**Kick-off: hot-swap fan module for 2U servers**

Server builders want to change a failed fan while the machine runs, without tools or training. We will make them a plug-in 12 V axial fan module. Six stand side by side and draw air from the drives over the processors.

- **Volume and cost:** 200,000 a year, at a factory cost of USD 9 or less.
- **Air:** each module carries off 200 W at 15 K rise, against 250 Pa.
- **Room:** 72 mm pitch across the server, cage walls included; 52 mm along the air; 85 mm high with the connector. Mass up to 150 g.
- **Fan:** it will also be sold alone, so it keeps the standard outline: 60 x 60 x 38 mm, four 4.5 mm holes on a 50 mm square.
- **Supply:** 12 V, at most 1.1 A running. 25 kHz speed command; speed signal of two pulses a turn.
- **Server board:** shrouded 2 x 3 header, 2.54 mm grid, posts 0.64 mm square and 6 mm long, shroud opening 6.2 x 8.2 mm. It may stand 0.2 mm off its place either way. Ground connects first, signals last.
- **Cage:** ours, drawn to suit the module. The module must not rattle or go in backwards.
- **Handling:** one hand, released with 10 N or less. A 40 N push on the release and a 30 N pull do no harm. The rotor may still be turning, so a 12 mm round-ended probe pressed with 25 N must not reach the blades from either side.
- **Duty:** five years without a stop, in air of up to 45 °C. Rotor balanced to G6.3, for the drives' sake. Plastics to UL 94 V-0.

We have injection moulding, presses, lathes, grinding, winding, board assembly and a toolroom. Outside firms do die casting, extrusion, plating, heat treatment, springs, magnets, rubber, bearings, cable and print.

The designer's answer:

## What the air asks of the rotor

200 W at 15 K needs 200 / (1.2 × 1005 × 15) = 0.011 m³/s. At 45 °C, with 1.11 kg/m³, it needs 0.012 m³/s. A hub of 17.2 mm radius in a bore of 28.6 mm leaves 1,640 mm², so the air passes at about 7 m/s.

I take 14,000 rpm. The tips, at 28.1 mm radius, then run at 41 m/s, with a dynamic pressure of about 1,000 Pa. The 250 Pa asked is a quarter of that, which suits one rotor followed by guide vanes. Plain struts would leave the swirl in the air and lose its pressure.

The blades need about 8 W at the shaft, or 8 / 1,466 = 5.5 mN·m. I size the joints between magnet and blades for 20 mN·m.

## A fan that sells alone, in a carrier that comes off

The fan must be complete without its hot-swap parts, so these clip onto a standard frame.

| Question | Chosen | Rejected, and why |
|---|---|---|
| Where do latch and plug sit? | Three snap-on mouldings | On the fan frame: the bare fan would need a second frame mould |
| How many mouldings? | Plate on each face, cap over one end | One U-shaped piece: its hooks cannot enter both faces' holes from opposite directions |
| Fixing | Hooks through the fan's own holes | Screws: four a module are 800,000 a year, plus the driving |
| Release | Arm moulded in the carrier | Slide and coil spring: two more pieces to buy and fit |
| Frame | PBT-GF30 | Die-cast aluminium: on about 23 cm³ it adds 23 × (2.70 − 1.53) = 27 g and uses up the mass margin |
| Magnet | Curled bonded-ferrite strip | Neodymium ring: stronger, but too dear for a USD 9 module |
| Bearings | Two 3 x 8 x 4 ball bearings | Sleeve bearing: cheaper, but a poor bet for five years at this speed |

The cost target decides the fixing, the release and the magnet.

Each hook bends 0.45 mm to pass its hole. It rises from a moat 1.1 mm deep in the plate, which makes it 5.5 mm long to the barb. Its strain is 1.5 × 1.0 × 0.45 / 5.5² = 2.2 %, against 2.5 % allowed once in PC-ABS. Without the moat it would exceed 3 %.

## In and out with one hand

The 72 mm pitch leaves 12 mm beside the fan for release and cage walls, so the arm lies flat in the side wall. It is 14.6 mm wide and 1.6 mm thick. At the end of its 9° swing the tooth has dropped 15.5 × sin 9° = 2.4 mm. It is 2 mm high, so it clears the cage. The fan's shroud then stops the pad.

I estimate 5.4 N at the pad, if the wall yields too. From a rigid wall the arm needs 6 × 2,400 × 5.0 × 2.4 / (16² × 60.5) = 11 N, and more because the tooth's ramp stiffens it, so the wall's share must be worked out. The 5.4 N puts 5.4 × 25.5 / 6.2 = 22 MPa in the arm's root. My working limit for PC-ABS is 35 MPa. A sharp step under the root would raise the 22 to about 42 MPa, so the arm swells into the wall with a radius of 1.6 mm. Where it meets the wall it is 1.95 mm thick, which leaves 5.4 × 25.5 / 9.3 = 15 MPa. Even if the last of the step raises that as much, it comes to 15 × 42 / 22 = 29 MPa.

The cap has a finger notch over the pad and a walled notch for the thumb. Finger and thumb pinch the two and pull. If the thumb pulls alone, 30 N bends the cap across its 43.6 mm width with 30 × 43.6 / 8 = 164 N·mm. I count an 18 mm strip of the cap together with the thumb's wall. A 1.2 mm wall round a notch 18 mm deep would see 164 / 4.1 = 40 MPa at its inner edge. The wall is therefore 1.6 mm thick and the notch 17 mm deep, where the fan's shroud lets the wall stand in further: 164 / 5.3 = 31 MPa. That takes the cap's ends as clamped; if they turn freely, it doubles.

Three curved feet stand 0.4 mm beyond the depth stop. Half of that is left when the tooth has caught, so a new module is pressed against its latch. A 1.5 mm rail on the inlet face fits a groove in the cage and keeps a reversed module out.

The inlet has a guard whose widest radial gap over the blades is 6.9 mm. The outlet needs none for the 12 mm probe: the passage between motor base and bore narrows to 11.4 mm, and the probe's tip stops about 3 mm short of the blades. A slimmer fingertip could still reach them while they turn, so the face plate has a guard as well: one ring on eight spokes, which leaves the rating label in sight. Its widest gap is 5.4 mm and the blades turn 13 mm behind it; ISO 13857 asks for 10 mm behind a slot of 4 to 6 mm. Pushed in by 0.5 mm, the ring rests on the guide vanes. The inlet's guard does not yet pass the same rule: its gaps of 6.2 and 6.9 mm ask for 20 mm, and the blades turn about 8 mm behind it. Before release its rings must stand closer, with gaps of 4 mm at most, to keep slim fingertips off there too.

## A plug that finds its header

The plug floats in a pocket of the carrier, by 0.27 mm at the tightest place. Its nose is bevelled and, at 5.7 x 7.7 mm, leaves at least 0.25 mm a side in the header's shroud; each funnel gathers a post from (1.7 − 0.64) / 2 = 0.53 mm off. The contacts are staggered in depth: ground leads, +12 V follows 0.3 mm later and the signals 0.6 mm after ground.

## Motor, bearings and balance

The rotor turns round the stator, inside the hub. Four magnet poles give two pulses a turn from one Hall latch. A single-phase winding needs only one bridge, but it has dead points. The stator's shoes therefore taper the 0.4 mm air gap, so that the rotor rests off them.

A coil spring between hub and inner ring takes the play out of both bearings. Its rate is 70,000 × 0.4⁴ / (8 × 4³ × 3) = 1.17 N/mm, and 2.5 mm of squeeze gives 2.9 N.

G6.3 allows a centre of mass 6.3 / 1,466 = 0.0043 mm off the axis. No moulded rotor comes out that true, so nose and rim each have ten cells for balancing putty.

## Pieces, materials and processes

| Piece | Material | Process | What it asks of the shape |
|---|---|---|---|
| Frame | PBT-GF30 V0 | Moulded round the bearing tube, four slides | Vanes that do not overlap |
| Impeller | PBT-GF30 V0 | Moulded round the shaft, pegs staked | Blades wrap 67° of their 72° |
| Face plate, carrier, cap | PC-ABS V0 | Moulded; slides for carrier and cap | Draft, windows under the barbs |
| Plug housing | PA6 V0 | Moulded | Cells open to the rear |
| Bearing tube | Brass C360 | Turned | Seats reached from both ends |
| Shaft | Stainless 420 | Headed, grooved, hardened, ground | Groove cut before hardening |
| Rotor cup | Steel DC01, zinc plated | Drawn, pierced | Inside radius of three thicknesses |
| Preload spring | Stainless 304 | Coiled | 6.5 mm free, 4 mm fitted |
| Contacts, four | Phosphor bronze, gold plated | Progressive die, crimped | Wings open until the lead is in |
| Driver board | FR4 | Etched, placed, reflowed | Key notch |
| Labels, three | PET | Die-cut | Round corners |

Stator, magnet, bearings and E-clip are bought.

## Order of assembly

1. Mould the frame round the tube and the impeller round the shaft.
2. Crimp the contacts on the leads. Solder leads and stator to the board, and glue this unit in the frame.
3. Bond in the bearings.
4. Press the cup into the hub, stake its pegs, glue in the magnet and balance the rotor.
5. Fit spring, rotor and E-clip. The rating label then covers the bore, and the fan's own code label goes on the shroud.
6. Push the contacts into the plug. Lower the carrier over the fan and snap the plug into it on the way, because the leads are short.
7. Snap home carrier, face plate and cap. Add the code label and test in a gauge bay.

## Check against the brief

| Target | Verdict |
|---|---|
| 72 x 52 x 85 mm | Met: 64.5 x 46.4 x 77.0 mm over tooth, flaps and plug; 7.5 mm of the pitch is left for cage walls |
| 150 g | Met: 131 g calculated |
| Standard 60 x 38 fan | Met: 60 x 60 x 38 mm, four 4.5 mm holes on a 50 mm square |
| 200 W at 15 K, 250 Pa | To be tested; estimate 300 Pa at 11 l/s before the loss in the outlet guard, which covers 17 % of the outlet. Air passes its bars at 7.5 m/s, so even a whole dynamic pressure lost there, 0.6 × 7.5² = 34 Pa, leaves 266 Pa; at 45 °C only 266 × 1.11 / 1.2 = 246 Pa, and less still at the 12 l/s needed there, so blade pitch or speed must rise unless the test shows more |
| 1.1 A | To be tested; 0.95 A rated, which needs 70 % from motor and bridge |
| Speed command and signal | To be tested with the board |
| Header 0.2 mm off | To be tested: the float is 0.27 mm, but play in the cage adds to the error |
| Ground first, signals last | To be tested: the steps are 0.3 mm, but each contact has about 0.24 mm of play along its cell |
| Not reversible | Met by the rail's 1.5 mm, if the cage, not drawn yet, leaves less play |
| No rattle | To be tested; the feet press with about 2.0 N against 1.3 N of weight; creep over five years at 45 °C must be worked out, and the feet stiffened if less than the weight is left |
| Release at 10 N | To be tested; estimate 5.4 N, or over 11 N from a rigid wall; the arm must then be thinner |
| 40 N push | Not shown: the shroud stops the pad, and at full travel the latch's rounded root sees about 29 MPa at 5.4 N but 58 MPa at 11 N, against my 35 MPa; unless the wall yields enough, the arm must be thinner |
| 30 N pull | Open: about 31 MPa at the thumb wall's edge if the thumb pulls alone and the flaps clamp the cap's ends, up to 62 MPa if not, against my 35 MPa; work out their hold, or thicken the cap |
| 12 mm probe at 25 N | Outlet met; inlet to be tested, as the guard may sag over 1 mm of its 1.7 mm |
| Five years at 45 °C | To be tested; grease life decides |
| G6.3 | To be tested on each rotor |
| V-0 plastics | V-0 grades chosen for the mouldings; their rating must cover the thinnest walls, such as the plug's of about 0.5 mm; label film and lead insulation are still to be settled |
| USD 9 | Not costed; hooks, moulded latch and ferrite serve it |

Trade-offs I accept:

- Hooks at the worst tolerance use all of their allowed strain.
- Ferrite leaves the Hall latch little spare field: about 5.8 mT at worst, where it may need 5.
- The guards take some of the inlet's and the outlet's area.

design.py (build123d, millimetres) builds the pieces and their assembly, and ends with product, the parts list, where each made piece names the folder of its shop programs. Its other words: bodies: what moves as one, the first standing still; joins: how the copies of a body hold; joints: a tree, each at 0 in the pose drawn; flexible: thin and springy; stops: copies that meet at the end of a range; springs: their two ends; cables: drawn only; order: each copy with the way it comes from, and how far; show: about six seconds of the product at work; set: formed after fitting; part_of: the larger machine; limbs: a latch, tab or flap that bends as part of its piece; yearly: how many are made in a year; spec: the ratings, loads, sizes and flows of such a product; tools: tool points with their payload. Part 1 of 2:

FILE: design.py
"""Hot-swap server fan module, 60 mm: a 12 V axial fan in a snap-on carrier with a latch and a floating plug."""
from math import atan, cos, degrees, radians, sin, tan

from build123d import *


DRAFT = 0.6
LEAN = tan(radians(DRAFT))
HUB_LEAN = tan(radians(1))
LOW = (Align.CENTER, Align.CENTER, Align.MIN)

# Fan frame. The fan's pieces are built along z, from the outlet face toward the inlet.
FAN, DEPTH, HOLE_PITCH, HOLE_D = 60, 38, 50, 4.5  # standard fan 60 x 38
FLANGE, CORNER_R, SHROUD_R = 4, 3.5, 31
RIB_R, RIB_W, RIB_PITCH = 32.5, 1.5, 10
RIB_END = 24  # the ribs end short of the latch, and leave the cap's side free for the fingers
BORE_R, FLARE_R, FLARE_L, FLAT_R = 28.6, 30.8, 6, 28.7
BASE_R = 17.2
BASE_WALL, VANE_H, VANE_CURL = 1.7, 10, 5.5
VANES, VANE_START, VANE_SKEW, VANE_T = 7, 2, 36, 1.1  # the first vane is the lead channel
CHANNEL_W, CHANNEL_WALL, CHANNEL_IN = 4.7, 1.5, 5.5
NOTCH_X, NOTCH_FROM, NOTCH_TO, KEEPER_T, KEEPER_H, KEEPER_L = 27.8, 11.3, 17.5, 1, 2.2, 4.5
WELL_R, WELL_H, BOSS_H = 7.5, 3, 7.5  # room for the clip, and the tube's boss
BASE_RIBS, BASE_RIB_T, KEY_ANGLE, KEY_R, KEY_PLAY = 8, 1.2, -22.5, 1, 0.15  # ribs brace the boss and seat the board, and one keys it

# Bearings, motor and impeller
SHAFT_D, BEARING_D, BEARING_W, RACE_D, BALL_D, BALL_RING = 3, 8, 4, 4.4, 1.6, 2.7  # ball bearing 693
TUBE_D, TUBE_TOP, TUBE_STEP_D, COLLAR_D, COLLAR_TOP, EDGE, SEAT_LEAD = 10, 25, 6.8, 12, 11, 0.3, 0.2
GROOVE_D, CLIP_T, CLIP_D, GROOVE_W = 2.3, 0.6, 6, 0.65  # E-clip DIN 6799
SHAFT_FROM, SHAFT_TO = 1, 34.3
SHAFT_PLAY, BEARING_PLAY = 0.01, 0.02  # the inner rings slide under the spring; the outer rings are bonded
SPRING_WIRE, SPRING_L, SPRING_FREE, SPRING_COILS = 0.4, 4, 6.5, 3
STATOR_D, STACK, STACK_Z, POLES, AIR_GAP, GLUE = 24.4, 10, 14, 4, 0.4, 0.05
STATOR_Z, SLEEVE_R, SHOE_SHIFT = 11.5, 7, 0.15  # the gap tapers from 0.3 to 0.5 under each shoe, so the rotor rests off its dead point
ROTOR_Z, MAGNET_Z, MAGNET_H, MAGNET_GLUE = 11, 11.5, 15, 0.02  # pushed in, the hub's rim meets the base before the magnet meets the chips
CUP_D, CUP_T, CUP_R, CUP_HOLE = 30.8, 0.8, 2.4, 9
SHOULDER = MAGNET_Z + MAGNET_H  # the cup's corner begins here, and seats the magnet
CUP_H = SHOULDER + CUP_R + CUP_T - ROTOR_Z
PEG_R, PEG_D, PEG_HOLE, PEG_PROUD, PEG_POINT, HEAD_D, HEAD_H = 8.5, 2, 2.2, 3.2, 0.6, 4, 0.7  # pegs of the hub, staked inside the cup
HUB_TOP, HUB_WALL, HUB_GRIP, GRIP_L, HUB_BOSS_D, HUB_RIB = 36, 1.7, 0.08, 1.5, 6.4, 1
PUTTY_R, PUTTY_W, PUTTY_H, RIM_PUTTY_W, RIM_PUTTY_H = 13, 2.2, 1.3, 0.8, 2.5  # ten cells in the nose and ten in the rim: each plane corrects 1.7 g mm
BLADES, TIP_GAP, BLADE_WRAP, BLADE_Z, BLADE_T, SHUT_OFF = 5, 0.5, 67, 14, 1.4, 2
BLADE_ROOT, RISE_ROOT, RISE_TIP, CAMBER = 16.4, 15, 14, 0.35  # about 8 W at the shaft for 14,000 rpm and 1.4 m3/min
BOARD_D, BOARD_T, BOARD_HOLE, PAD_HOLE = 30, 1, 12.4, 0.9
LEAD_PADS = [(12.5, 1), (10.5, 1), (10.5, -1), (12.5, -1)]  # speed signal, speed command, +12 V, ground
STATOR_PINS, COIL_PIN_D = [(-6, -6), (-6, 6)], 0.7
STATOR_TURN = 9  # the board's holes set the stator so that the Hall latch stands ahead of a slot, and reads a clear pole at rest
COIL_PINS = [tuple(Vector(pin).rotate(Axis.Z, STATOR_TURN))[:2] for pin in STATOR_PINS]

# Plates, cap and latch, built about the fan's middle: air flows toward -y, the plug points to +x.
STANDOFF, PLATE, BEVEL = 0.5, 2.2, 0.6
INNER = DEPTH / 2 + STANDOFF
FACE = INNER + PLATE
LEFT, RIGHT, BOTTOM, TOP = -30.8, 30.5, -FAN / 2, 32.5
OPENING_R, OPENING_W = 29.5, 57
SLOT_X, SLOT_W, SLOT_H = 22.75, 2.8, 6
HOOK_X, HOOK_W, HOOK_L = 23.75, 3.5, 8  # 0.1 clear of the fan's hole at its corners
HOOK_T, HOOK_SINK, MOAT, BARB, NIP = 1, 1.1, 1.2, 0.45, 0.07  # each hook rises from a moat, which makes it long enough to bend
LIP_R, LIP_H, REST_L = 31.3, 0.35, 5  # a lip against bypass, with two pads that bear on the flange
STUD_X, STUD_D, STUD_H, STUD_RAMP = -28.3, 3.6, 1.2, 30
FOOT_X, FOOT_FROM, FOOT_TO, FOOT_T, FOOT_ARM, TOE_R = 27.3, 16.8, 24.7, 0.8, 5.8, 1.1
FOOT_SQUEEZE = 0.4
GUARD_RINGS, GUARD_SPOKES, GUARD_W, GUARD_IN = (5.5, 14, 22.5), 8, 1.6, 0.8  # finger guard
OUTLET_RINGS = (23.3,)  # midway between the motor base and the opening's edge
SEAM_Y, SEAM_GAP, SEAM_LAP, FACE_WALL, SIDE_WALL = -10.7, 0.3, 2, 1.1, 2.3
END_X, END_WALL, END_DOWN, END_LIP = 31.4, 1.2, -4, 1.5  # the end wall is the depth stop
RAIL_TO, RAIL_Z, RAIL_W, RAIL_H = 28, 29.6, 1.5, 1.5  # a rail on the inlet face keys the module to a groove in its bay
CUTOUT_X, CUTOUT_Y = -13.5, 11
RECESS, RECESS_AT, RECESS_DEPTH = (26.8, 14.2), (15, 7.3), 0.6
WINDOW, WINDOW_AT = (7, 2.7), (18, -5.3)
LATCH_X, LATCH_Y, LATCH_W, LATCH_T, HINGE_X = -1.5, -2.5, 14.6, 1.6, -2
ROOT_L, ROOT_H = 1, 0.35  # under its root the arm swells into the wall, with a radius of 1.6
RAMP_X, TOOTH_X, TOOTH_H, LATCH_SWING = -7, -17.5, 2, 9  # at the stop the tooth lies 0.45 under the side wall
PAD_END, PAD_NECK, PAD_W, PAD_RIM, PAD_R, PAD_SAG = -31, -22, 18.6, 1.2, 12, 3.2
PAD_T, HEEL_X = 1.4, -18.7  # the pad's underside
GRIP_RIBS, GRIP_R, NUB_X, NUB_R = (-30.3, -28), 0.6, -29, 0.9
CAP_X, CAP_T, FLAP_T, CAP_PLAY = -32.5, 1.5, 1.4, 0.1
EAR_X, EAR_Z, EAR_TOP, FLAP_X, FLAP_Z, CAP_HOLE = -24, 20, 31.3, -28.8, 14.5, 3.9
FINGER_W, FINGER_DEPTH, FINGER_R = 20.5, 10, 6  # the finger notch clears the pad over its whole travel
THUMB_DEPTH, THUMB_WALL, THUMB_IN = 17, 1.6, 5  # the thumb's notch, with a wall to pinch against the pad
LABEL_T, LABEL_R, RATING_LABEL_D, CODE_LABEL, FAN_LABEL = 0.1, 1.3, 33, (25.4, 12.7), (13, 10)

# Plug and its pocket. It mates a shrouded 2 x 3 header on the standard 2.54 grid, with square posts of 0.64 x 6.
PLUG_Y, PLUG_Z, PLUG_FROM, PLUG_TO, PLUG_W, FLOAT = 1.6, 22.3, 29.5, 44.5, 5.7, 0.3
PLUG_H = 7.7
PITCH, NOSE_LEAD, NOSE_BEVEL = 2.54, 0.8, 0.25
ENTRY, THROAT, FUNNEL_L = 1.7, 0.8, 0.6  # a funnel gathers 0.53 each way: the plug's float, and 0.22 of tilt
POCKET_FROM, POCKET_TO, POCKET_W, POCKET_Z, POCKET_WALL = 30.5, 35, 20, 17, 1.2
SILL_Z, LINTEL_Z, PANE_W, LEDGE_Z = 21, 29, 3.7, 31.3
WING_X, WING_PLAY, WING_W, WING_TOP, ARM_T, ARM_W, ARM_BARB = 33.6, 0.08, 11.2, 29.4, 0.9, 1.6, 0.9
LOCK_L, LOCK_W = 3.1, 1
CELL_FLOOR, CELL_W, CELL_PLAY, NOSE_WALL = PITCH + 0.6, 1.75, 0.1, 0.8
# column, row and setback of each contact: ground makes first, then +12 V, the two signals last; the middle row stays empty
CELLS = [(-1, 1, 0.6), (1, 1, 0.6), (-1, -1, 0.3), (1, -1, 0)]

# Contact, built along x from its nose
STRIP, BEND_R, CONTACT_L, CONTACT_W = 0.2, 0.4, 13.2, 1.6
BOX, BOX_H, NECK_H = (6.2, 8.3), 1.6, 0.8
CORE_CRIMP, CORE_WINGS, CORE_CLOSED, CORE = (9.2, 10.9), 1.2, (1.2, 0.7), (0.56, 0.25)  # closes on the bare strands, 0.13 mm2
GRIP_CRIMP, GRIP_WINGS, GRIP_H = (11.8, CONTACT_L), 1.7, 1.5  # closes round the insulation
LEAF_TIP, LEAF_KNEE, LEAF_ROOT, LEAF_FOOT, LEAF_TOP, LEAF_IN, LEAF_FLARE = 2.3, 3, 5.9, 0.4, 1, 9, 23  # a post spreads each leaf by 0.18, at 0.7 N
LANCE_X, LANCE_L, LANCE_W, LANCE_ANGLE = 0.4, 1.1, 0.8, 16
TONGUE_L, TONGUE_W, STEM_W = 2.1, 1.5, 0.9  # the tongue carries the lance; its stem is the lance's spring

# Leads, 26 AWG: colour, place in the groove (start, end, depth) and the way from the notch to the plug, with slack to fit the carrier
LEAD_D = 1.3
LEADS = [("#f2d41c", (0.9, -1.2, 0.8), [(27.8, -17.6, 11.6), (28.4, -14.7, 16), (27.6, -12.5, 19.5), (25.5, -8, 23.5),
                                        (25.5, 4, 29), (21.5, 5, 27), (21.5, 1.5, 24)]),
         ("#3a4cc8", (1, 0.4, 2), [(29.2, -15.5, 14), (29, -13.2, 17.5), (27, -11, 22), (26, -9, 26.5), (23.5, -3, 26.5), (25, 2, 25)]),
         ("#d22c3c", (1.6, -0.3, 3.3), [(28.3, -15.7, 12.5), (28.5, -15.5, 15.3), (29.2, -10, 16.8), (29.5, -8.5, 21.5),
                                        (28.8, -12.3, 27.8), (24, -9, 28.8), (22.5, -3, 24), (26, 0, 20)]),
         ("#18181a", (-1, -1.6, 2.4), [(29.4, -15.5, 12.6), (30, -10.5, 15), (29.3, -11.5, 20.5), (26.5, -8.5, 22), (25.5, -2, 22), (26.5, 2.5, 20)])]


def turned(*outline):
    """A solid of revolution about z from (radius, z) corners."""
    with BuildPart() as part:
        with BuildSketch(Plane.XZ):
            Polygon(*outline, align=None)
        revolve(axis=Axis.Z)
    return part.part


def span(xs, ys, zs):
    """A box between pairs of coordinates."""
    return Solid.make_box(xs[1] - xs[0], ys[1] - ys[0], zs[1] - zs[0], Plane((xs[0], ys[0], zs[0])))


def round_corners(sketch, radius, *corners):
    fillet([sketch.vertices().sort_by_distance(corner)[0] for corner in corners], radius)


# ---------------------------------------------------------------- fan
VANE_PLACES = [Rot(0, 0, VANE_START - i * 360 / VANES) * Pos(BASE_R, 0, 0) * Rot(0, 0, -VANE_SKEW) for i in range(VANES)]
CHANNEL_Y = -(CHANNEL_WALL + CHANNEL_W) / 2
STRUT_W = CHANNEL_W + 2 * CHANNEL_WALL
VANE_BELLY = (-VANE_T / 2, 0), (-0.4 * VANE_CURL, VANE_H / 2), (-VANE_CURL, VANE_H)  # nearly axial at the outlet


def lee(strut):
    """The room that a vane or the lead channel covers, seen from the inlet."""
    with BuildPart() as part:
        with BuildSketch(Plane.YZ.offset(-3)):
            if strut:
                with Locations((CHANNEL_Y, VANE_H / 2)):
                    Rectangle(STRUT_W, VANE_H)
            else:
                with BuildLine():
                    belly = ThreePointArc(*VANE_BELLY)
                    Polyline(belly @ 1, (VANE_T / 2, VANE_H), (VANE_T / 2, 0), belly @ 0)
                make_face()
        extrude(amount=22)
    return part.part


def lee_ring():
    """The passage behind the vanes, with draft toward the inlet."""
    step = 2 * LEAN * VANE_H
    return turned((BASE_R + step, 0), (BORE_R - step, 0), (BORE_R - step / 2, VANE_H), (BASE_R + step / 2, VANE_H))


def vane(strut):
    """A curved guide vane, or the strut that carries the leads; the flare behind it is filled."""
    with BuildPart() as part:
        add(lee(strut))
        add(VANE_PLACES[0].inverse() * lee_ring(), mode=Mode.SUBTRACT)
        with BuildSketch(Plane.YZ.offset(-3)):
            if strut:
                half = [(STRUT_W / 2, 0), (STRUT_W / 2 - 0.2, FLANGE + 0.5), (1, FLANGE + 2.2)]
                Polygon(*[(CHANNEL_Y + y, z) for y, z in half], *[(CHANNEL_Y - y, z) for y, z in half[::-1]], align=None)
            else:
                with BuildLine():
                    belly = ThreePointArc(*VANE_BELLY)
                    back = ThreePointArc((VANE_T / 2, 0), belly @ 0.5 + (1.3 * VANE_T, 0), belly @ 1 + (1.3 * VANE_T, 0))
                    Line(belly @ 0, back @ 0)
                    Line(belly @ 1, back @ 1)
                make_face()
        extrude(amount=22)
    return part.part


def lead_way():
    """The leads' groove, from a window in the motor base to a notch through the flange."""
    with BuildPart() as part:
        with BuildSketch():
            with Locations(VANE_PLACES[0] * Pos(-CHANNEL_IN, CHANNEL_Y)):
                Rectangle(FAN / 2, CHANNEL_W, align=(Align.MIN, Align.CENTER))
        extrude(amount=FLANGE, taper=DRAFT)
        with BuildSketch():
            with Locations((NOTCH_X, -NOTCH_TO)):
                Rectangle(FAN / 2, NOTCH_TO - NOTCH_FROM, align=Align.MIN)
        extrude(amount=FLANGE, taper=DRAFT)
        with BuildSketch():
            Rectangle(FAN - 2 * KEEPER_T, FAN)
        extrude(amount=FLANGE, taper=DRAFT, mode=Mode.INTERSECT)
    return part.part


def air_way():
    """The bore with its flared mouths, round the motor base."""
    with BuildPart() as part:
        for z in (0, VANE_H, DEPTH):
            with BuildSketch(Plane.XY.offset(z)):
                side = 2 * (FLAT_R + LEAN * abs(z - VANE_H))
                Rectangle(side, side)
        loft(ruled=True)
        add(turned((BASE_R - LEAN * VANE_H, 0), (FLARE_R, 0), (BORE_R + 0.05, FLARE_L), (BORE_R, VANE_H),
                   (BORE_R + LEAN * (DEPTH - FLARE_L - VANE_H), DEPTH - FLARE_L), (FLARE_R, DEPTH), (0, DEPTH),
                   (0, VANE_H), (BASE_R, VANE_H)), mode=Mode.INTERSECT)
        add(VANE_PLACES[0] * vane(True), mode=Mode.SUBTRACT)
        guide = vane(False)
        add([place * guide for place in VANE_PLACES[1:]], mode=Mode.SUBTRACT)
    return part.part


def base_room():
    """The inside of the motor base: the board's ribbed recess, the clip's well, and the boss that is moulded round the tube's diamond knurl."""
    rim, seat, boss, step = BASE_R - BASE_WALL, TUBE_D / 2, TUBE_D / 2 + BASE_WALL, WELL_H + BASE_WALL
    with BuildPart() as part:
        add(turned((0, BOSS_H), (boss, BOSS_H), (boss + 0.1, step), (WELL_R + BASE_WALL - 0.2, step), (WELL_R + BASE_WALL, BASE_WALL),
                   (rim, BASE_WALL), (rim + 0.2, VANE_H), (0, VANE_H)))
        with BuildSketch(Plane.XY.offset(BOSS_H)):
            with PolarLocations(boss - 0.5, BASE_RIBS, KEY_ANGLE):
                Rectangle(BASE_R - boss, BASE_RIB_T, align=(Align.MIN, Align.CENTER))
        extrude(amount=-BOSS_H, taper=-DRAFT, mode=Mode.SUBTRACT)
        with BuildSketch(Plane.XY.offset(VANE_H - 1)):
            with PolarLocations(BOARD_D / 2 + 1, 1, KEY_ANGLE):
                SlotCenterToCenter(2, 2 * (KEY_R - KEY_PLAY))
        extrude(amount=1 - VANE_H, taper=-DRAFT, mode=Mode.SUBTRACT)
        add(turned((0, 0), (WELL_R + 0.1, 0), (WELL_R, WELL_H), (seat, WELL_H), (seat, BOSS_H), (0, BOSS_H)))
    return part.part


def make_frame():
    reach = 0.75 * FAN
    thin = FLANGE - (reach - SHROUD_R) * tan(radians(1))
    with BuildPart() as ribs:
        for z in ((DEPTH - RIB_PITCH) / 2, (DEPTH + RIB_PITCH) / 2):
            add(turned((BORE_R, z - RIB_W / 2 - 0.1), (RIB_R, z - RIB_W / 2), (RIB_R, z + RIB_W / 2), (BORE_R, z + RIB_W / 2 + 0.1)))
        add(span((0, reach), (-RIB_END, RIB_END), (0, DEPTH)), mode=Mode.INTERSECT)
    with BuildPart() as part:
        add(turned((0, 0), (reach, 0), (reach, thin), (SHROUD_R, FLANGE), (SHROUD_R, DEPTH - FLANGE),
                   (reach, DEPTH - thin), (reach, DEPTH), (0, DEPTH)))
        add(ribs)
        with BuildSketch():
            RectangleRounded(FAN, FAN, CORNER_R)
            with GridLocations(HOLE_PITCH, HOLE_PITCH, 2, 2):
                Circle(HOLE_D / 2, mode=Mode.SUBTRACT)
        extrude(amount=DEPTH, mode=Mode.INTERSECT)
        add(air_way(), mode=Mode.SUBTRACT)
        add(base_room(), mode=Mode.SUBTRACT)
        add(lead_way(), mode=Mode.SUBTRACT)
        # a finger of the flange keeps the leads in the notch
        outer = (FAN / 2 - KEEPER_T - 0.2, FAN / 2)
        add(span(outer, (-NOTCH_TO, -NOTCH_FROM), (KEEPER_H, FLANGE)), mode=Mode.SUBTRACT)
        add(span(outer, (KEEPER_L - NOTCH_TO, -NOTCH_FROM), (0, FLANGE)), mode=Mode.SUBTRACT)
    return part.part


def blade_stations():
    """From trailing to leading edge: the plane of each section, and the blade's height at root and tip."""
    for t in (i / 6 for i in range(7)):
        rise = t + CAMBER * t * (1 - t)
        yield Plane(Rot(0, 0, BLADE_WRAP * t) * Rot(90 + SHUT_OFF * t, 0, 0)), BLADE_Z + RISE_ROOT * rise, BLADE_Z + RISE_TIP * rise, t

def make_impeller(staked=True):
    inside, ceiling = CUP_D / 2 + 0.1, HUB_TOP - HUB_WALL
    root, tip = BLADE_ROOT, BORE_R - TIP_GAP
    with BuildPart() as blade:
        for plane, z_root, z_tip, t in blade_stations():
            half = BLADE_T / 2 * (1 + 1.2 * t * (1 - t) - 0.25 * t)
            skirt = BASE_R + 0.1  # under a blade the hub's draft is reversed
            with BuildSketch(plane):
                Polygon((root, ROTOR_Z + 0.5), (skirt, ROTOR_Z + 0.5), (skirt + HUB_LEAN * (z_root - ROTOR_Z), z_root - 1.3 * half),
                        (tip, z_tip - half), (tip, z_tip + half), (root, z_root + 1.3 * half), align=None)
        loft()
    with BuildPart() as crush_rib:  # ten of these centre the cup once the pegs are in its holes; their crests have no draft where they bear
        grip = (CUP_D - HUB_GRIP) / 2
        for z, crest, width in ((ROTOR_Z + 0.5, grip + 0.45, 0.3), (SHOULDER - GRIP_L - 0.5, grip + 0.15, 0.45), (SHOULDER - GRIP_L, grip, 0.5),
                                (SHOULDER + 1, grip, 0.6), (ceiling, grip - 0.3, 0.9)):
            with BuildSketch(Plane.XY.offset(z)):
                Polygon((crest, -width / 2), (root, -width / 2 - 0.8), (root, width / 2 + 0.8), (crest, width / 2), align=None)
        loft(ruled=True)
    r, under_cup = PEG_D / 2, ROTOR_Z + CUP_H - CUP_T
    point, thin = under_cup - PEG_PROUD, r - HUB_LEAN * PEG_PROUD
    head = [(HEAD_D / 2, under_cup), (HEAD_D / 2, under_cup - HEAD_H), (0, under_cup - HEAD_H)]
    pilot = [(thin, point + PEG_POINT), (thin - PEG_POINT, point), (0, point)]
    peg = turned((0, ceiling), (r + HUB_LEAN * (ceiling - under_cup), ceiling), (r, under_cup), *(head if staked else pilot))
    with BuildPart() as part:
        with BuildSketch(Plane.XZ) as section:
            boss_z, nose = TUBE_TOP + SPRING_L, BASE_R - HUB_LEAN * (HUB_TOP - ROTOR_Z)
            rebate, rebate_z = CUP_D / 2 + RIM_PUTTY_W, ROTOR_Z + RIM_PUTTY_H  # the crush ribs divide it into cells for putty
            band, band_z = PUTTY_R - PUTTY_W / 2 - 1, ceiling - PUTTY_H  # the wall steps down under the nose's cells
            Polygon((0, HUB_TOP), (nose, HUB_TOP), (BASE_R, ROTOR_Z), (rebate + 0.05, ROTOR_Z), (rebate, rebate_z),
                    (inside + HUB_LEAN * (band_z - rebate_z), rebate_z), (inside, band_z), (band + 0.5, band_z), (band - 0.3, ceiling),
                    (HUB_BOSS_D / 2 + 0.1, ceiling), (HUB_BOSS_D / 2, boss_z), (0, boss_z), align=None)
            round_corners(section, 2.5, (nose, HUB_TOP))
            round_corners(section, 1, (inside, band_z))
        revolve(axis=Axis.Z)
        add(make_shaft(), mode=Mode.SUBTRACT)  # moulded in, on a diamond knurl
        with BuildSketch(Plane.XY.offset(ROTOR_Z + CUP_H)):  # ribs brace the boss and seat the cup
            with PolarLocations(HUB_BOSS_D / 2 - 0.5, BLADES):
                Rectangle(root - HUB_BOSS_D / 2, HUB_RIB, align=(Align.MIN, Align.CENTER))
        extrude(amount=ceiling - ROTOR_Z - CUP_H, taper=-DRAFT)
        with PolarLocations(PEG_R, BLADES):
            add(peg)
        with PolarLocations(0, 2 * BLADES, 90 / BLADES):
            add(crush_rib)
        with PolarLocations(0, BLADES):
            add(blade)
        with BuildSketch(Plane.XY.offset(HUB_TOP)):  # cells for balancing putty
            Circle(PUTTY_R + PUTTY_W / 2)
            Circle(PUTTY_R - PUTTY_W / 2, mode=Mode.SUBTRACT)
            with PolarLocations(PUTTY_R, 2 * BLADES):
                Rectangle(2 * PUTTY_W, HUB_RIB, mode=Mode.SUBTRACT)
        extrude(amount=-PUTTY_H, mode=Mode.SUBTRACT)
    return part.part


def cup_form(inset):
    """The cup's outside, or with inset = CUP_T its inside."""
    with BuildPart() as part:
        Cylinder(CUP_D / 2 - inset, CUP_H - inset, align=LOW)
        fillet(part.edges().sort_by(Axis.Z)[-1], CUP_R + CUP_T - inset)
    return part.part


def make_rotor_cup():
    with BuildPart() as part:
        add(cup_form(0))
        add(cup_form(CUP_T), mode=Mode.SUBTRACT)
        Cylinder(CUP_HOLE / 2, CUP_H, align=LOW, mode=Mode.SUBTRACT)
        with PolarLocations(PEG_R, BLADES):
            Cylinder(PEG_HOLE / 2, CUP_H, align=LOW, mode=Mode.SUBTRACT)
    return part.part


def ring(outside, inside, height):
    with BuildPart() as part:
        Cylinder(outside / 2, height, align=LOW)
        Hole(inside / 2)
    return part.part


def make_magnet():
    """Bought: a rubber-bonded strip, curled; its butting ends spring it against the cup's bore all round, which centres it."""
    return ring(CUP_D - 2 * CUP_T - MAGNET_GLUE, STATOR_D + 2 * AIR_GAP, MAGNET_H)


def make_stator():
    """Bought: laminated core with tapered shoes, four coils in series, two pins, and insulators whose sleeve stands on the board."""
    with BuildSketch() as pole:
        with Locations((0, SHOE_SHIFT)):
            Circle(STATOR_D / 2)
        Circle(STATOR_D / 2 - 1.4, mode=Mode.SUBTRACT)
        with Locations((8.5, 0)):
            Rectangle(5, 4)
        with Locations(Pos(1.4, 0) * Rot(0, 0, -180 / POLES)):
            Rectangle(STATOR_D, STATOR_D, align=Align.MIN, mode=Mode.INTERSECT)
    with BuildPart() as part:
        with BuildSketch(Plane.XY.offset(STACK_Z)):
            with PolarLocations(0, POLES):
                add(pole.sketch)
        extrude(amount=STACK)
        with BuildSketch(Plane.XY.offset(STATOR_Z)):
            Circle(SLEEVE_R)
            with Locations(*[(0.8 * x, 0.8 * y) for x, y in STATOR_PINS]):
                Circle(2.5)
        extrude(amount=TUBE_TOP - STATOR_Z)
        with Locations((0, 0, BOSS_H + BOARD_T)):
            add(ring(2 * SLEEVE_R, BOARD_HOLE, STATOR_Z - BOSS_H - BOARD_T))
        for i in range(POLES):
            with BuildSketch(Plane.YZ.rotated((0, 0, i * 360 / POLES)).offset(5.5)):
                with Locations((0, STACK_Z + STACK / 2)):
                    RectangleRounded(8, STACK + 4, 2)
            extrude(amount=4.5)
        with Locations(*[(x, y, BOSS_H - 1) for x, y in STATOR_PINS]):
            Cylinder(COIL_PIN_D / 2, STACK_Z - BOSS_H, align=LOW)
        Cylinder((TUBE_D + GLUE) / 2, DEPTH, align=LOW, mode=Mode.SUBTRACT)
    return part.part


def make_board():
    with BuildPart() as part:
        with BuildSketch():
            Circle(BOARD_D / 2)
            Circle(BOARD_HOLE / 2, mode=Mode.SUBTRACT)
            with Locations(*LEAD_PADS, *COIL_PINS):
                Circle(PAD_HOLE / 2, mode=Mode.SUBTRACT)
            with PolarLocations(BOARD_D / 2, 1, KEY_ANGLE):
                Circle(KEY_R, mode=Mode.SUBTRACT)
        extrude(amount=BOARD_T)
    return part.part


def make_bearing_tube():
    r, seat, step = TUBE_D / 2, (BEARING_D + BEARING_PLAY) / 2, TUBE_STEP_D / 2
    return turned((seat, WELL_H + SEAT_LEAD), (seat + SEAT_LEAD, WELL_H), (r - EDGE, WELL_H), (r, WELL_H + EDGE), (r, BOSS_H),
                  (COLLAR_D / 2, BOSS_H), (COLLAR_D / 2, COLLAR_TOP), (r, COLLAR_TOP), (r, TUBE_TOP - EDGE), (r - EDGE, TUBE_TOP),
                  (seat + SEAT_LEAD, TUBE_TOP), (seat, TUBE_TOP - SEAT_LEAD),
                  (seat, TUBE_TOP - BEARING_W), (step, TUBE_TOP - BEARING_W), (step, WELL_H + BEARING_W), (seat, WELL_H + BEARING_W))


def make_shaft():
    r, groove = (SHAFT_D - SHAFT_PLAY) / 2, WELL_H - GROOVE_W
    return turned((0, SHAFT_FROM), (r - EDGE, SHAFT_FROM), (r, SHAFT_FROM + EDGE), (r, groove), (GROOVE_D / 2, groove),
                  (GROOVE_D / 2, WELL_H), (r, WELL_H), (r, SHAFT_TO - EDGE), (r - EDGE, SHAFT_TO), (0, SHAFT_TO))


def make_inner_ring():
    with BuildPart() as part:
        add(ring(RACE_D, SHAFT_D, BEARING_W))
        with Locations((0, 0, BEARING_W / 2)):
            Torus(BALL_RING, BALL_D / 2 + 0.02, mode=Mode.SUBTRACT)
    return part.part


def make_outer_ring():
    r, lip, bore = BEARING_D / 2, TUBE_STEP_D / 2, RACE_D / 2 + 0.05
    with BuildPart() as part:
        add(turned((lip, 0), (r, 0), (r, BEARING_W), (lip, BEARING_W), (lip, BEARING_W - EDGE), (bore, BEARING_W - EDGE), (bore, EDGE), (lip, EDGE)))
        with Locations((0, 0, BEARING_W / 2)):
            Torus(BALL_RING, BALL_D / 2)
    return part.part


def make_spring():
    return ring(RACE_D, RACE_D - 2 * SPRING_WIRE, SPRING_L)


def make_clip():
    with BuildPart() as part:
        add(ring(CLIP_D, GROOVE_D, CLIP_T))
        add(span((0, CLIP_D), (-0.4 * GROOVE_D, 0.4 * GROOVE_D), (0, CLIP_T)), mode=Mode.SUBTRACT)
    return part.part


# ---------------------------------------------------------------- carrier
def hook_windows():
    """The windows under the four barbs."""
    with BuildSketch() as sketch:
        with GridLocations(2 * SLOT_X, HOLE_PITCH, 2, 2):
            RectangleRounded(SLOT_W, SLOT_H, 1)
    return sketch.sketch


def hook_moats():
    """The hollows in a plate's inner face, round the hooks' roots."""
    outer = HOOK_X + HOOK_T + MOAT
    with BuildSketch() as sketch:
        with GridLocations(SLOT_X + outer, HOLE_PITCH, 2, 2):
            RectangleRounded(outer - SLOT_X, SLOT_H, 0.8)
    return sketch.sketch


def hooks():
    """Four tapered hooks that pass the corner holes of a fan 60 and catch behind its flange."""
    catch, tip, z = DEPTH / 2 - FLANGE + NIP, INNER - HOOK_L, HOLE_PITCH / 2
    with BuildPart() as part:
        with Locations(Plane.XZ.offset(catch) * Pos(z - BARB, z) * Rot(180, 0, 0)):
            Cone(HOLE_D / 2, 0.8, catch - tip, align=LOW)
        add(span((0, HOOK_X + 0.3), (-INNER, 0), (z - HOOK_W / 2 + 0.2, z + HOOK_W / 2 - 0.2)), mode=Mode.INTERSECT)
        for y, shift, thick in ((FACE, 0.03, 1.05 * HOOK_T), (catch, -0.04, 0.8 * HOOK_T), (tip, 0, 0.7 * HOOK_T)):
            with BuildSketch(Plane.XZ.offset(y)):
                with Locations((HOOK_X + shift, z)):
                    Rectangle(thick, HOOK_W - 2 * LEAN * (INNER - y), align=(Align.MIN, Align.CENTER))
        loft(ruled=True)
        mirror(about=Plane.XY)
        mirror(about=Plane.YZ)
    return part.part


def spring_foot():
    """An arm with a curled toe, whose crest stands beyond the depth stop."""
    crest, toe_z = END_X + FOOT_SQUEEZE - FOOT_T / 2, FOOT_TO - FOOT_ARM
    with BuildSketch() as sketch:
        with BuildLine(mode=Mode.PRIVATE) as spine:
            toe = CenterArc((crest - TOE_R, toe_z), TOE_R, 0, -135)
            TangentArc(toe @ 0, (RIGHT - 1.2, FOOT_TO + 0.5), tangent=(0, 1))
        SlotArc(spine.wire(), FOOT_T)
    return sketch.sketch


def finger_guard(rings, sink):
    """Rings and spokes; at the inlet they stand a little into the fan's mouth, for stiffness, and at the outlet the guide vanes back them."""
    with BuildPart() as part:
        with BuildSketch(Plane.XZ.offset(FACE)):
            for r in reversed(rings):
                Circle(r + GUARD_W / 2)
                Circle(r - GUARD_W / 2, mode=Mode.SUBTRACT)
            with PolarLocations(rings[0], GUARD_SPOKES, 180 / GUARD_SPOKES):
                Rectangle(OPENING_R + 0.3 - rings[0], GUARD_W, align=(Align.MIN, Align.CENTER))
        extrude(amount=-PLATE - sink)
        if sink:
            with BuildSketch(Plane.XZ.offset(INNER)):
                Circle(FAN)
                Circle(OPENING_R - 0.3, mode=Mode.SUBTRACT)
            extrude(amount=-sink, mode=Mode.SUBTRACT)
    return part.part


def plate(right_side, feet, guard):
    """A plate on the fan's outlet side, with opening, hooks, studs for the cap and spring feet."""
    with BuildPart() as stud:
        Cone(STUD_D / 2, STUD_D / 2 - 0.15, STUD_H, align=LOW)
        split(bisect_by=Plane((-STUD_D / 2, 0, 0.05), z_dir=(-sin(radians(STUD_RAMP)), 0, cos(radians(STUD_RAMP)))), keep=Keep.BOTTOM)
    with BuildPart() as foot:
        extrude(Plane.XZ.offset(INNER) * spring_foot(), PLATE, dir=(0, -1, 0))
    with BuildPart() as part:
        with BuildSketch(Plane.XZ.offset(INNER)) as outline:
            Polygon((LEFT, TOP), (LEFT, BOTTOM), (RIGHT, BOTTOM), *right_side, align=None)
            round_corners(outline, 3, (RIGHT, BOTTOM))
        extrude(amount=PLATE)
        chamfer(part.faces().sort_by(Axis.Y)[0].edges(), BEVEL)
        with BuildSketch(Plane.XZ.offset(INNER)):
            Circle(LIP_R)
            Rectangle(FAN - 0.4, FAN - 0.4, mode=Mode.INTERSECT)
        extrude(amount=-LIP_H)
        with BuildSketch(Plane.XZ.offset(INNER)):  # the pads lie midway between the hooks: the plate bows and takes up the flange's tolerance
            Rectangle(FAN - 0.4, REST_L)
        extrude(amount=-STANDOFF)
        with BuildSketch(Plane.XZ.offset(FACE)):
            Circle(OPENING_R)
            Rectangle(OPENING_W, OPENING_W, mode=Mode.INTERSECT)
            add(hook_windows())
            with Locations(*[(FOOT_X, side * (FOOT_FROM + FOOT_TO) / 2) for side in feet]):
                Rectangle(5, FOOT_TO - FOOT_FROM, align=(Align.MIN, Align.CENTER))
        extrude(amount=-PLATE - STANDOFF, mode=Mode.SUBTRACT)
        extrude(Plane.XZ.offset(INNER) * hook_moats(), HOOK_SINK, mode=Mode.SUBTRACT)
        add(hooks())
        roots = [(x * (HOOK_X + HOOK_T), -INNER - HOOK_SINK, z * HOLE_PITCH / 2) for x in (-1, 1) for z in (-1, 1)]
        fillet([part.edges().sort_by_distance(root)[0] for root in roots], 0.4)
        add([foot.part if side > 0 else foot.part.mirror(Plane.XY) for side in feet])
        add(guard)
        with Locations(Plane.XZ.offset(FACE)):
            with Locations((STUD_X, HOLE_PITCH / 2), (STUD_X, -HOLE_PITCH / 2)):
                add(stud)
    return part.part


def make_face_plate():
    end = LEFT + 1
    with BuildPart() as wall:
        with BuildSketch(Plane.XZ.offset(INNER)):
            with Locations((end, TOP - FACE_WALL)):
                Rectangle(RIGHT - end, FACE_WALL, align=Align.MIN)
        extrude(amount=-INNER, taper=DRAFT)
        with BuildSketch(Plane.XY.offset(TOP)) as plan:  # cut back beside the latch
            corners = (LATCH_X, SEAM_Y - 2.8), (end + 0.2, SEAM_Y - 4.5)
            Polygon((end + 0.1, -INNER), (RIGHT, -INNER), (RIGHT, SEAM_Y - SEAM_GAP), (LATCH_X, SEAM_Y - SEAM_GAP), *corners, align=None)
            round_corners(plan, 2, *corners)
        extrude(amount=-FACE_WALL, mode=Mode.INTERSECT)
    with BuildPart() as part:
        add(plate([(RIGHT, TOP)], (1, -1), guard=finger_guard(OUTLET_RINGS, 0)))
        add(wall)
    return part.part


def latch_plan(inset=0.0):
    """Arm and finger pad from above."""
    half = [(LATCH_X, LATCH_W / 2 - inset), (PAD_NECK + 1.6 - inset / 2, LATCH_W / 2 - inset),
            (PAD_NECK - inset / 2, PAD_W / 2 - inset), (PAD_END, PAD_W / 2 - inset)]
    with BuildSketch() as sketch:
        with Locations((0, LATCH_Y)):
            Polygon(*half, *[(x, -y) for x, y in half[::-1]], align=None)
        fillet(sketch.vertices().filter_by_position(Axis.X, PAD_NECK - 1, PAD_NECK + 2), 1)
        if not inset:
            with Locations((NUB_X, LATCH_Y - PAD_W / 2), (NUB_X, LATCH_Y + PAD_W / 2)):
                Circle(NUB_R)
            with Locations((LATCH_X, LATCH_Y)):  # the root is rounded into the wall
                Rectangle(0.5, LATCH_W + 1.7, align=(Align.MIN, Align.CENTER))
            round_corners(sketch, 0.8, (LATCH_X, LATCH_Y - LATCH_W / 2), (LATCH_X, LATCH_Y + LATCH_W / 2))
    return sketch.sketch


def finger_hollow():
    """The pad's hollow, with two ribs across its end."""
    axis = Pos(0, LATCH_Y, TOP - PAD_SAG + PAD_R)
    with BuildPart() as part:
        with Locations(axis * Pos(HEEL_X - 0.5, 0, 0) * Rot(0, -90, 0)):
            Cylinder(PAD_R, -PAD_END, align=LOW)
        with Locations(*[axis * Pos(x, 0, 0) * Rot(0, -90, 0) for x in GRIP_RIBS]):
            Torus(PAD_R, GRIP_R, mode=Mode.SUBTRACT)
        with BuildSketch(Plane.XY.offset(TOP)):
            add(latch_plan(PAD_RIM))
        extrude(amount=-PAD_R, mode=Mode.INTERSECT)
    return part.part


def latch():
    """A spring arm with a ramped tooth and a finger pad; the pad's heel stops on the fan's shroud."""
    under, heel, belly_r = TOP - LATCH_T, TOP - PAD_SAG - PAD_T, PAD_R + 4
    with BuildPart() as part:
        with BuildSketch(Plane.YZ):
            with Locations((LATCH_Y, heel + belly_r)):
                Circle(belly_r)
        extrude(amount=PAD_END)
        with BuildSketch(Plane.XZ):
            with BuildLine():
                ramp = SagittaArc((RAMP_X, TOP), (TOOTH_X, TOP + TOOTH_H), 0.3)
                root = TangentArc((LATCH_X - ROOT_L, under), (LATCH_X, under - ROOT_H), tangent=(1, 0))
                Polyline(ramp @ 1, (TOOTH_X - 0.05, TOP), (PAD_END, TOP), (PAD_END, heel - 1), (HEEL_X - 1, heel - 1),
                         (HEEL_X + under - heel, under), root @ 0)
                Polyline(root @ 1, (LATCH_X, TOP), ramp @ 0)
            make_face()
        extrude(amount=PAD_W, both=True, mode=Mode.INTERSECT)
        with BuildSketch(Plane.XY.offset(TOP)):
            add(latch_plan())
        extrude(amount=PAD_R, both=True, mode=Mode.INTERSECT)
        add(finger_hollow(), mode=Mode.SUBTRACT)
        with BuildSketch(Plane.XY.offset(TOP + TOOTH_H - 0.9)):  # two pockets thin the tooth
            with Locations((TOOTH_X + 1.7, LATCH_Y - 3.1), (TOOTH_X + 1.7, LATCH_Y + 3.1)):
                Rectangle(5, 4.4, align=(Align.MIN, Align.CENTER))
        extrude(amount=TOOTH_H, mode=Mode.SUBTRACT)
    return part.part


def pocket_room():
    """Channels for the plug's wings and the slot for its body, open downward."""
    with BuildPart() as part:
        middle = ((POCKET_FROM + POCKET_TO) / 2, PLUG_Y)
        with BuildSketch(Plane.XY.offset(POCKET_Z)):
            with Locations(middle):
                Rectangle(POCKET_TO - POCKET_FROM - 2 * POCKET_WALL, POCKET_W - 2 * POCKET_WALL)
        extrude(amount=FAN / 2 - POCKET_Z, taper=DRAFT)
        with BuildSketch(Plane.XY.offset(POCKET_Z)):
            with Locations(middle):
                Rectangle(POCKET_TO - POCKET_FROM + 1, PLUG_W + 2 * FLOAT + 0.2)
        extrude(amount=PLUG_Z + PLUG_H / 2 + FLOAT - POCKET_Z, taper=DRAFT)
    return part.part


def wall_underside(y):
    return TOP - SIDE_WALL + LEAN * (INNER - y)

def make_carrier():
    near, far, lap = PLUG_Y - POCKET_W / 2, PLUG_Y + POCKET_W / 2, SEAM_Y - SEAM_LAP
    with BuildPart() as wall:
        with BuildSketch(Plane.XY.offset(TOP)) as plan:
            Polygon((END_X, INNER), (CUTOUT_X, INNER), (CUTOUT_X, CUTOUT_Y), (LATCH_X, CUTOUT_Y), (LATCH_X, lap),
                    (POCKET_FROM, lap), (POCKET_FROM, near), (END_X, near), align=None)
            round_corners(plan, 2.5, (CUTOUT_X, CUTOUT_Y))
            round_corners(plan, 1, (LATCH_X, CUTOUT_Y))
            with Locations(WINDOW_AT):
                Rectangle(*WINDOW, mode=Mode.SUBTRACT)
        extrude(amount=-SIDE_WALL)
        with BuildSketch(Plane.YZ):  # draft underneath, and a tongue with a lead-in that lies under the face plate's wall
            tongue = TOP - FACE_WALL + 0.05
            Polygon((INNER, TOP), (SEAM_Y, TOP), (SEAM_Y, tongue), (lap + 0.7, tongue), (lap, tongue - 0.3),
                    (lap, wall_underside(lap)), (INNER, wall_underside(INNER)), align=None)
        extrude(amount=END_X, both=True, mode=Mode.INTERSECT)
        with Locations((*RECESS_AT, TOP)):
            Box(*RECESS, 2 * RECESS_DEPTH, mode=Mode.SUBTRACT)
    with BuildPart() as pocket:
        with BuildSketch(Plane.XZ.offset(-near)):
            Polygon((POCKET_FROM + 0.2, POCKET_Z), (POCKET_TO, POCKET_Z), (POCKET_TO, LEDGE_Z), (POCKET_TO - 0.8, LEDGE_Z),
                    (POCKET_TO - 1, TOP - 0.6), (POCKET_TO - 2, TOP), (POCKET_FROM, TOP), align=None)
        extrude(amount=-POCKET_W)
        add(pocket_room(), mode=Mode.SUBTRACT)
        for ys in ((near, near + PANE_W), (far - PANE_W, far)):  # the plug's barbs catch on these windows' sills
            add(span((POCKET_TO - POCKET_WALL - 0.2, POCKET_TO), ys, (SILL_Z, LINTEL_Z)), mode=Mode.SUBTRACT)
    with BuildPart() as part:
        add(plate([(RIGHT, END_DOWN - 2.5), (END_X, END_DOWN), (END_X, TOP)], (-1,), guard=finger_guard(GUARD_RINGS, GUARD_IN)).mirror(Plane.XZ))
        add([wall.part, pocket.part, latch()])
        with BuildSketch(Plane.XY.offset(POCKET_Z)):
            Polygon((END_X - END_WALL, INNER), (END_X - END_WALL + 0.1, far), (END_X, far), (END_X, INNER), align=None)
        extrude(amount=TOP - POCKET_Z)
        add(span((END_X - END_WALL, END_X), (INNER - END_LIP, INNER), (END_DOWN, POCKET_Z)))
        with BuildSketch(Plane.XZ.offset(-FACE)):
            with Locations((RAIL_TO, RAIL_Z)):
                SlotOverall(RAIL_TO - EAR_X - 0.5, RAIL_W, align=(Align.MAX, Align.CENTER))
        extrude(amount=-RAIL_H, taper=1)
    return part.part


def thumb_notch(wall=0.0):
    """The room for the thumb, open to the cap's lower edge; with a wall, that wall's outside."""
    with BuildPart() as part:
        with BuildSketch(Plane.YZ.offset(CAP_X)):
            with Locations((LATCH_Y, BOTTOM)):
                RectangleRounded(FINGER_W + 2 * wall, 2 * (THUMB_DEPTH + wall), FINGER_R + wall)
        extrude(amount=THUMB_IN, taper=1)
    return part.part


def make_cap():
    with BuildPart() as thumb_wall:  # it stands in as far as the fan's shroud allows
        add(thumb_notch(THUMB_WALL))
        add(span((CAP_X + CAP_T, 0), (-FACE, FACE), (BOTTOM, 0)), mode=Mode.INTERSECT)
        Cylinder(SHROUD_R + 0.4, DEPTH, rotation=(90, 0, 0), mode=Mode.SUBTRACT)
    inner, outer = FACE + CAP_PLAY, FACE + CAP_PLAY + FLAP_T
    with BuildPart() as part:
        with BuildSketch(Plane.XZ.offset(inner)) as flap:
            Polygon((CAP_X + CAP_T, BOTTOM), (EAR_X, BOTTOM), (EAR_X, -EAR_Z), (FLAP_X, -FLAP_Z), (FLAP_X, FLAP_Z),
                    (EAR_X, EAR_Z), (EAR_X, EAR_TOP), (CAP_X + CAP_T, EAR_TOP), align=None)
            round_corners(flap, 2, (EAR_X, BOTTOM), (EAR_X, EAR_TOP))
            with Locations((STUD_X, HOLE_PITCH / 2), (STUD_X, -HOLE_PITCH / 2)):
                Circle(CAP_HOLE / 2, mode=Mode.SUBTRACT)
        extrude(amount=FLAP_T)
        split(bisect_by=Plane((CAP_X + CAP_T, -inner, 0), z_dir=(-LEAN, -1, 0)))
        mirror(about=Plane.XZ)
        with BuildSketch(Plane.YZ.offset(CAP_X)):
            with Locations((0, BOTTOM)):
                Rectangle(2 * outer, TOP - BOTTOM, align=(Align.CENTER, Align.MIN))
            with Locations((LATCH_Y, TOP)):
                RectangleRounded(FINGER_W, 2 * FINGER_DEPTH, FINGER_R, mode=Mode.SUBTRACT)
        extrude(amount=CAP_T)
        add(thumb_wall)
        add(thumb_notch(), mode=Mode.SUBTRACT)
        chamfer(part.faces().sort_by(Axis.X)[0].edges(), 0.4)
        fillet([part.edges().sort_by_distance((CAP_X + CAP_T, side * inner, 0))[0] for side in (-1, 1)], 0.5)
    return part.part


def make_rating_label():
    with BuildPart() as part:
        Cylinder(RATING_LABEL_D / 2, LABEL_T, align=LOW)
    return part.part


def label(size):
    with BuildPart() as part:
        with BuildSketch():
            RectangleRounded(*size, LABEL_R)
        extrude(amount=LABEL_T)
    return part.part


def make_code_label():
    return label(CODE_LABEL)


def make_fan_label():
    return label(FAN_LABEL)


# ---------------------------------------------------------------- plug
def cells():
    """Four cells for contacts, whose roofs hold the leaves down, and two holes for the header's spare posts; all open to the rear."""
    low, high = LEAF_TOP + CELL_PLAY, BOX_H + CELL_PLAY / 2
    with BuildPart() as part:
        for column, row, setback in CELLS:
            front = PLUG_TO - NOSE_WALL - setback
            for depth, roof in ((0, low), (LEAF_KNEE, low), (LEAF_ROOT, high), (front - PLUG_FROM, high)):
                with BuildSketch(Plane.YZ.offset(front - depth)):
                    with Locations((column * PITCH / 2, row * (CELL_FLOOR - roof / 2))):
                        Rectangle(CELL_W + 2 * LEAN * depth, roof + 2 * LEAN * depth)
            loft(ruled=True)
        with BuildSketch(Plane.YZ.offset(PLUG_TO - NOSE_WALL)):
            with GridLocations(PITCH, 0, 2, 1):
                Rectangle(CELL_W, low)
        extrude(amount=PLUG_FROM - PLUG_TO + NOSE_WALL, taper=-DRAFT)
    return part.part


def make_plug_housing():
    """Built about its own axis; x as in the module."""
    face, reach = WING_X, POCKET_W / 2 - POCKET_WALL - FLOAT - 0.1
    top, bottom, tip = WING_TOP - PLUG_Z, -PLUG_H / 2, SILL_Z + FLOAT - PLUG_Z
    with BuildPart() as funnel:
        for depth, size in ((0, ENTRY), (FUNNEL_L, THROAT), (2 * NOSE_WALL, THROAT)):
            with BuildSketch(Plane.YZ.offset(PLUG_TO - depth)):
                Rectangle(size, size)
        loft(ruled=True)
    with BuildPart() as part:
        with BuildSketch(Plane.XZ):  # the wing's back lies flat on the pocket's drafted wall, and holds the plug square as it mates
            back = [(POCKET_FROM + POCKET_WALL + WING_PLAY + LEAN * (PLUG_Z + z - POCKET_Z), z) for z in (top, bottom)]
            Polygon((face, bottom), (face, top), *back, align=None)
        extrude(amount=-reach)
        add(span((0, face), (WING_W / 2, reach), (bottom, top - 1.2)), mode=Mode.SUBTRACT)
        with BuildSketch(Plane.XZ.offset(-reach)):  # spring arm with its barb
            Polygon((face - ARM_T, top), (face - ARM_T, tip), (face + ARM_BARB, tip), (face + ARM_BARB, tip + 0.4),
                    (face, tip + 2.2), (face, top), align=None)
        extrude(amount=ARM_W)
        mirror(about=Plane.XZ)
        for end in (PLUG_FROM, PLUG_TO - NOSE_LEAD):
            with BuildSketch(Plane.YZ.offset(face)):
                Rectangle(PLUG_W, PLUG_H)
            extrude(amount=end - face, taper=DRAFT)
        extrude(part.faces().sort_by(Axis.X)[-1], NOSE_LEAD, taper=degrees(atan(NOSE_BEVEL / NOSE_LEAD)))  # leads into the header's shroud
        add(cells(), mode=Mode.SUBTRACT)
        add([Pos(0, column * PITCH / 2, row * PITCH) * funnel.part for column in (-1, 1) for row in (-1, 0, 1)], mode=Mode.SUBTRACT)
        for column, row, setback in CELLS:  # windows for the contacts' lances
            with BuildSketch(Plane.YZ.offset(PLUG_TO)):
                with Locations((column * PITCH / 2, row * (CELL_FLOOR + 0.5))):
                    Rectangle(LOCK_W, 1)
            extrude(amount=CELLS[0][2] - setback - LOCK_L, mode=Mode.SUBTRACT)
    return part.part


def channel(height, width=CONTACT_W, radius=BEND_R):
    """The contact's section: a U of strip."""
    with BuildSketch() as sketch:
        with Locations((0, CONTACT_W)):
            RectangleRounded(width, 2 * CONTACT_W, radius + STRIP)
            RectangleRounded(width - 2 * STRIP, 2 * (CONTACT_W - STRIP), radius, mode=Mode.SUBTRACT)
        Rectangle(width, 2 * height, mode=Mode.INTERSECT)
    return sketch.sketch


def crimps():
    """The conductor barrel and the insulation barrel as closed on the lead, with the necks that lead to them."""
    wide, narrow = channel(NECK_H), channel(NECK_H + 0.1, CORE_CLOSED[0], 0.15)
    with BuildPart() as part:
        for open_end, closed_end in zip((BOX[1], GRIP_CRIMP[0]), CORE_CRIMP):
            loft([Plane.YZ.offset(open_end) * wide, Plane.YZ.offset(closed_end) * narrow], ruled=True)
        with BuildSketch(Plane.YZ.offset(CORE_CRIMP[0])):
            with Locations((0, CORE_CLOSED[1] / 2)):
                RectangleRounded(*CORE_CLOSED, 0.3)
            with Locations((0, STRIP + CORE[1] / 2)):
                SlotOverall(*CORE, mode=Mode.SUBTRACT)
        extrude(amount=CORE_CRIMP[1] - CORE_CRIMP[0])
        with BuildSketch(Plane.YZ.offset(GRIP_CRIMP[0])):
            with Locations((0, GRIP_H / 2)):
                RectangleRounded(CONTACT_W, GRIP_H, BEND_R + STRIP)
                RectangleRounded(CONTACT_W - 2 * STRIP, GRIP_H - 2 * STRIP, BEND_R, mode=Mode.SUBTRACT)
            with Locations((0, GRIP_H)):
                Rectangle(0.4, GRIP_H, mode=Mode.SUBTRACT)
        extrude(amount=GRIP_CRIMP[1] - GRIP_CRIMP[0])
    return part.part


def make_contact(crimped=True):
    """A box with two tapered leaves that pinch the post, a lance, a conductor crimp and an insulation crimp."""
    side, wall_foot = CONTACT_W / 2, BEND_R + STRIP
    knee = side - (LEAF_ROOT - LEAF_KNEE) * tan(radians(LEAF_IN))
    wings = [(BOX[1], CONTACT_L, NECK_H), (*CORE_CRIMP, CORE_WINGS), (*GRIP_CRIMP, GRIP_WINGS)]
    with BuildPart() as part:
        with BuildSketch():
            leaf = [(BOX[0], side), (LEAF_ROOT, side), (LEAF_KNEE, knee), (LEAF_TIP, knee + (LEAF_KNEE - LEAF_TIP) * tan(radians(LEAF_FLARE)))]
            Polygon(*leaf, *[(x, y - STRIP) for x, y in leaf[::-1]], align=None)
            mirror(about=Plane.XZ)
        extrude(amount=BOX_H, dir=(0, 0, 1))
        with BuildSketch(Plane.XZ):
            Polygon((LEAF_TIP, LEAF_FOOT), (LEAF_KNEE, LEAF_FOOT), (LEAF_ROOT, wall_foot), (BOX[0], wall_foot),
                    (BOX[0], BOX_H), (LEAF_ROOT, BOX_H), (LEAF_KNEE, LEAF_TOP), (LEAF_TIP, LEAF_TOP), align=None)
        extrude(amount=side, both=True, mode=Mode.INTERSECT)
        for start, end, height in [(*BOX, BOX_H), *([] if crimped else wings)]:
            extrude(Plane.YZ.offset(start) * channel(height), end - start, dir=(1, 0, 0))
        if crimped:
            add(crimps())
        with BuildSketch():
            Rectangle(BOX[0], STEM_W, align=(Align.MIN, Align.CENTER))
            Rectangle(TONGUE_L, TONGUE_W, align=(Align.MIN, Align.CENTER))
            with Locations((LANCE_X, 0)):
                Rectangle(LANCE_L, LANCE_W, align=(Align.MIN, Align.CENTER), mode=Mode.SUBTRACT)
        extrude(amount=STRIP)
        with Locations(Pos(LANCE_X, 0, STRIP) * Rot(0, LANCE_ANGLE, 0)):
            Box(LANCE_L, LANCE_W, STRIP, align=(Align.MIN, Align.CENTER, Align.MAX))
    return part.part


# ---------------------------------------------------------------- assembly
AXIS_Z = -BOTTOM
MODULE = Pos(0, 0, AXIS_Z)
ON_FAN = MODULE * Pos(0, -DEPTH / 2, 0) * Rot(-90, 0, 0)
ON_PLUG = MODULE * Pos(0, PLUG_Y, PLUG_Z)
CONTACT_X = PLUG_TO - NOSE_WALL - 0.05
CONTACT_PLACES = [ON_PLUG * Pos(CONTACT_X - setback, column * PITCH / 2, row * CELL_FLOOR) * Rot(90 + 90 * row, 0, 180) for column, row, setback in CELLS]
BEARING_PLACES = [ON_FAN * Pos(0, 0, z) for z in (WELL_H, TUBE_TOP - BEARING_W)]
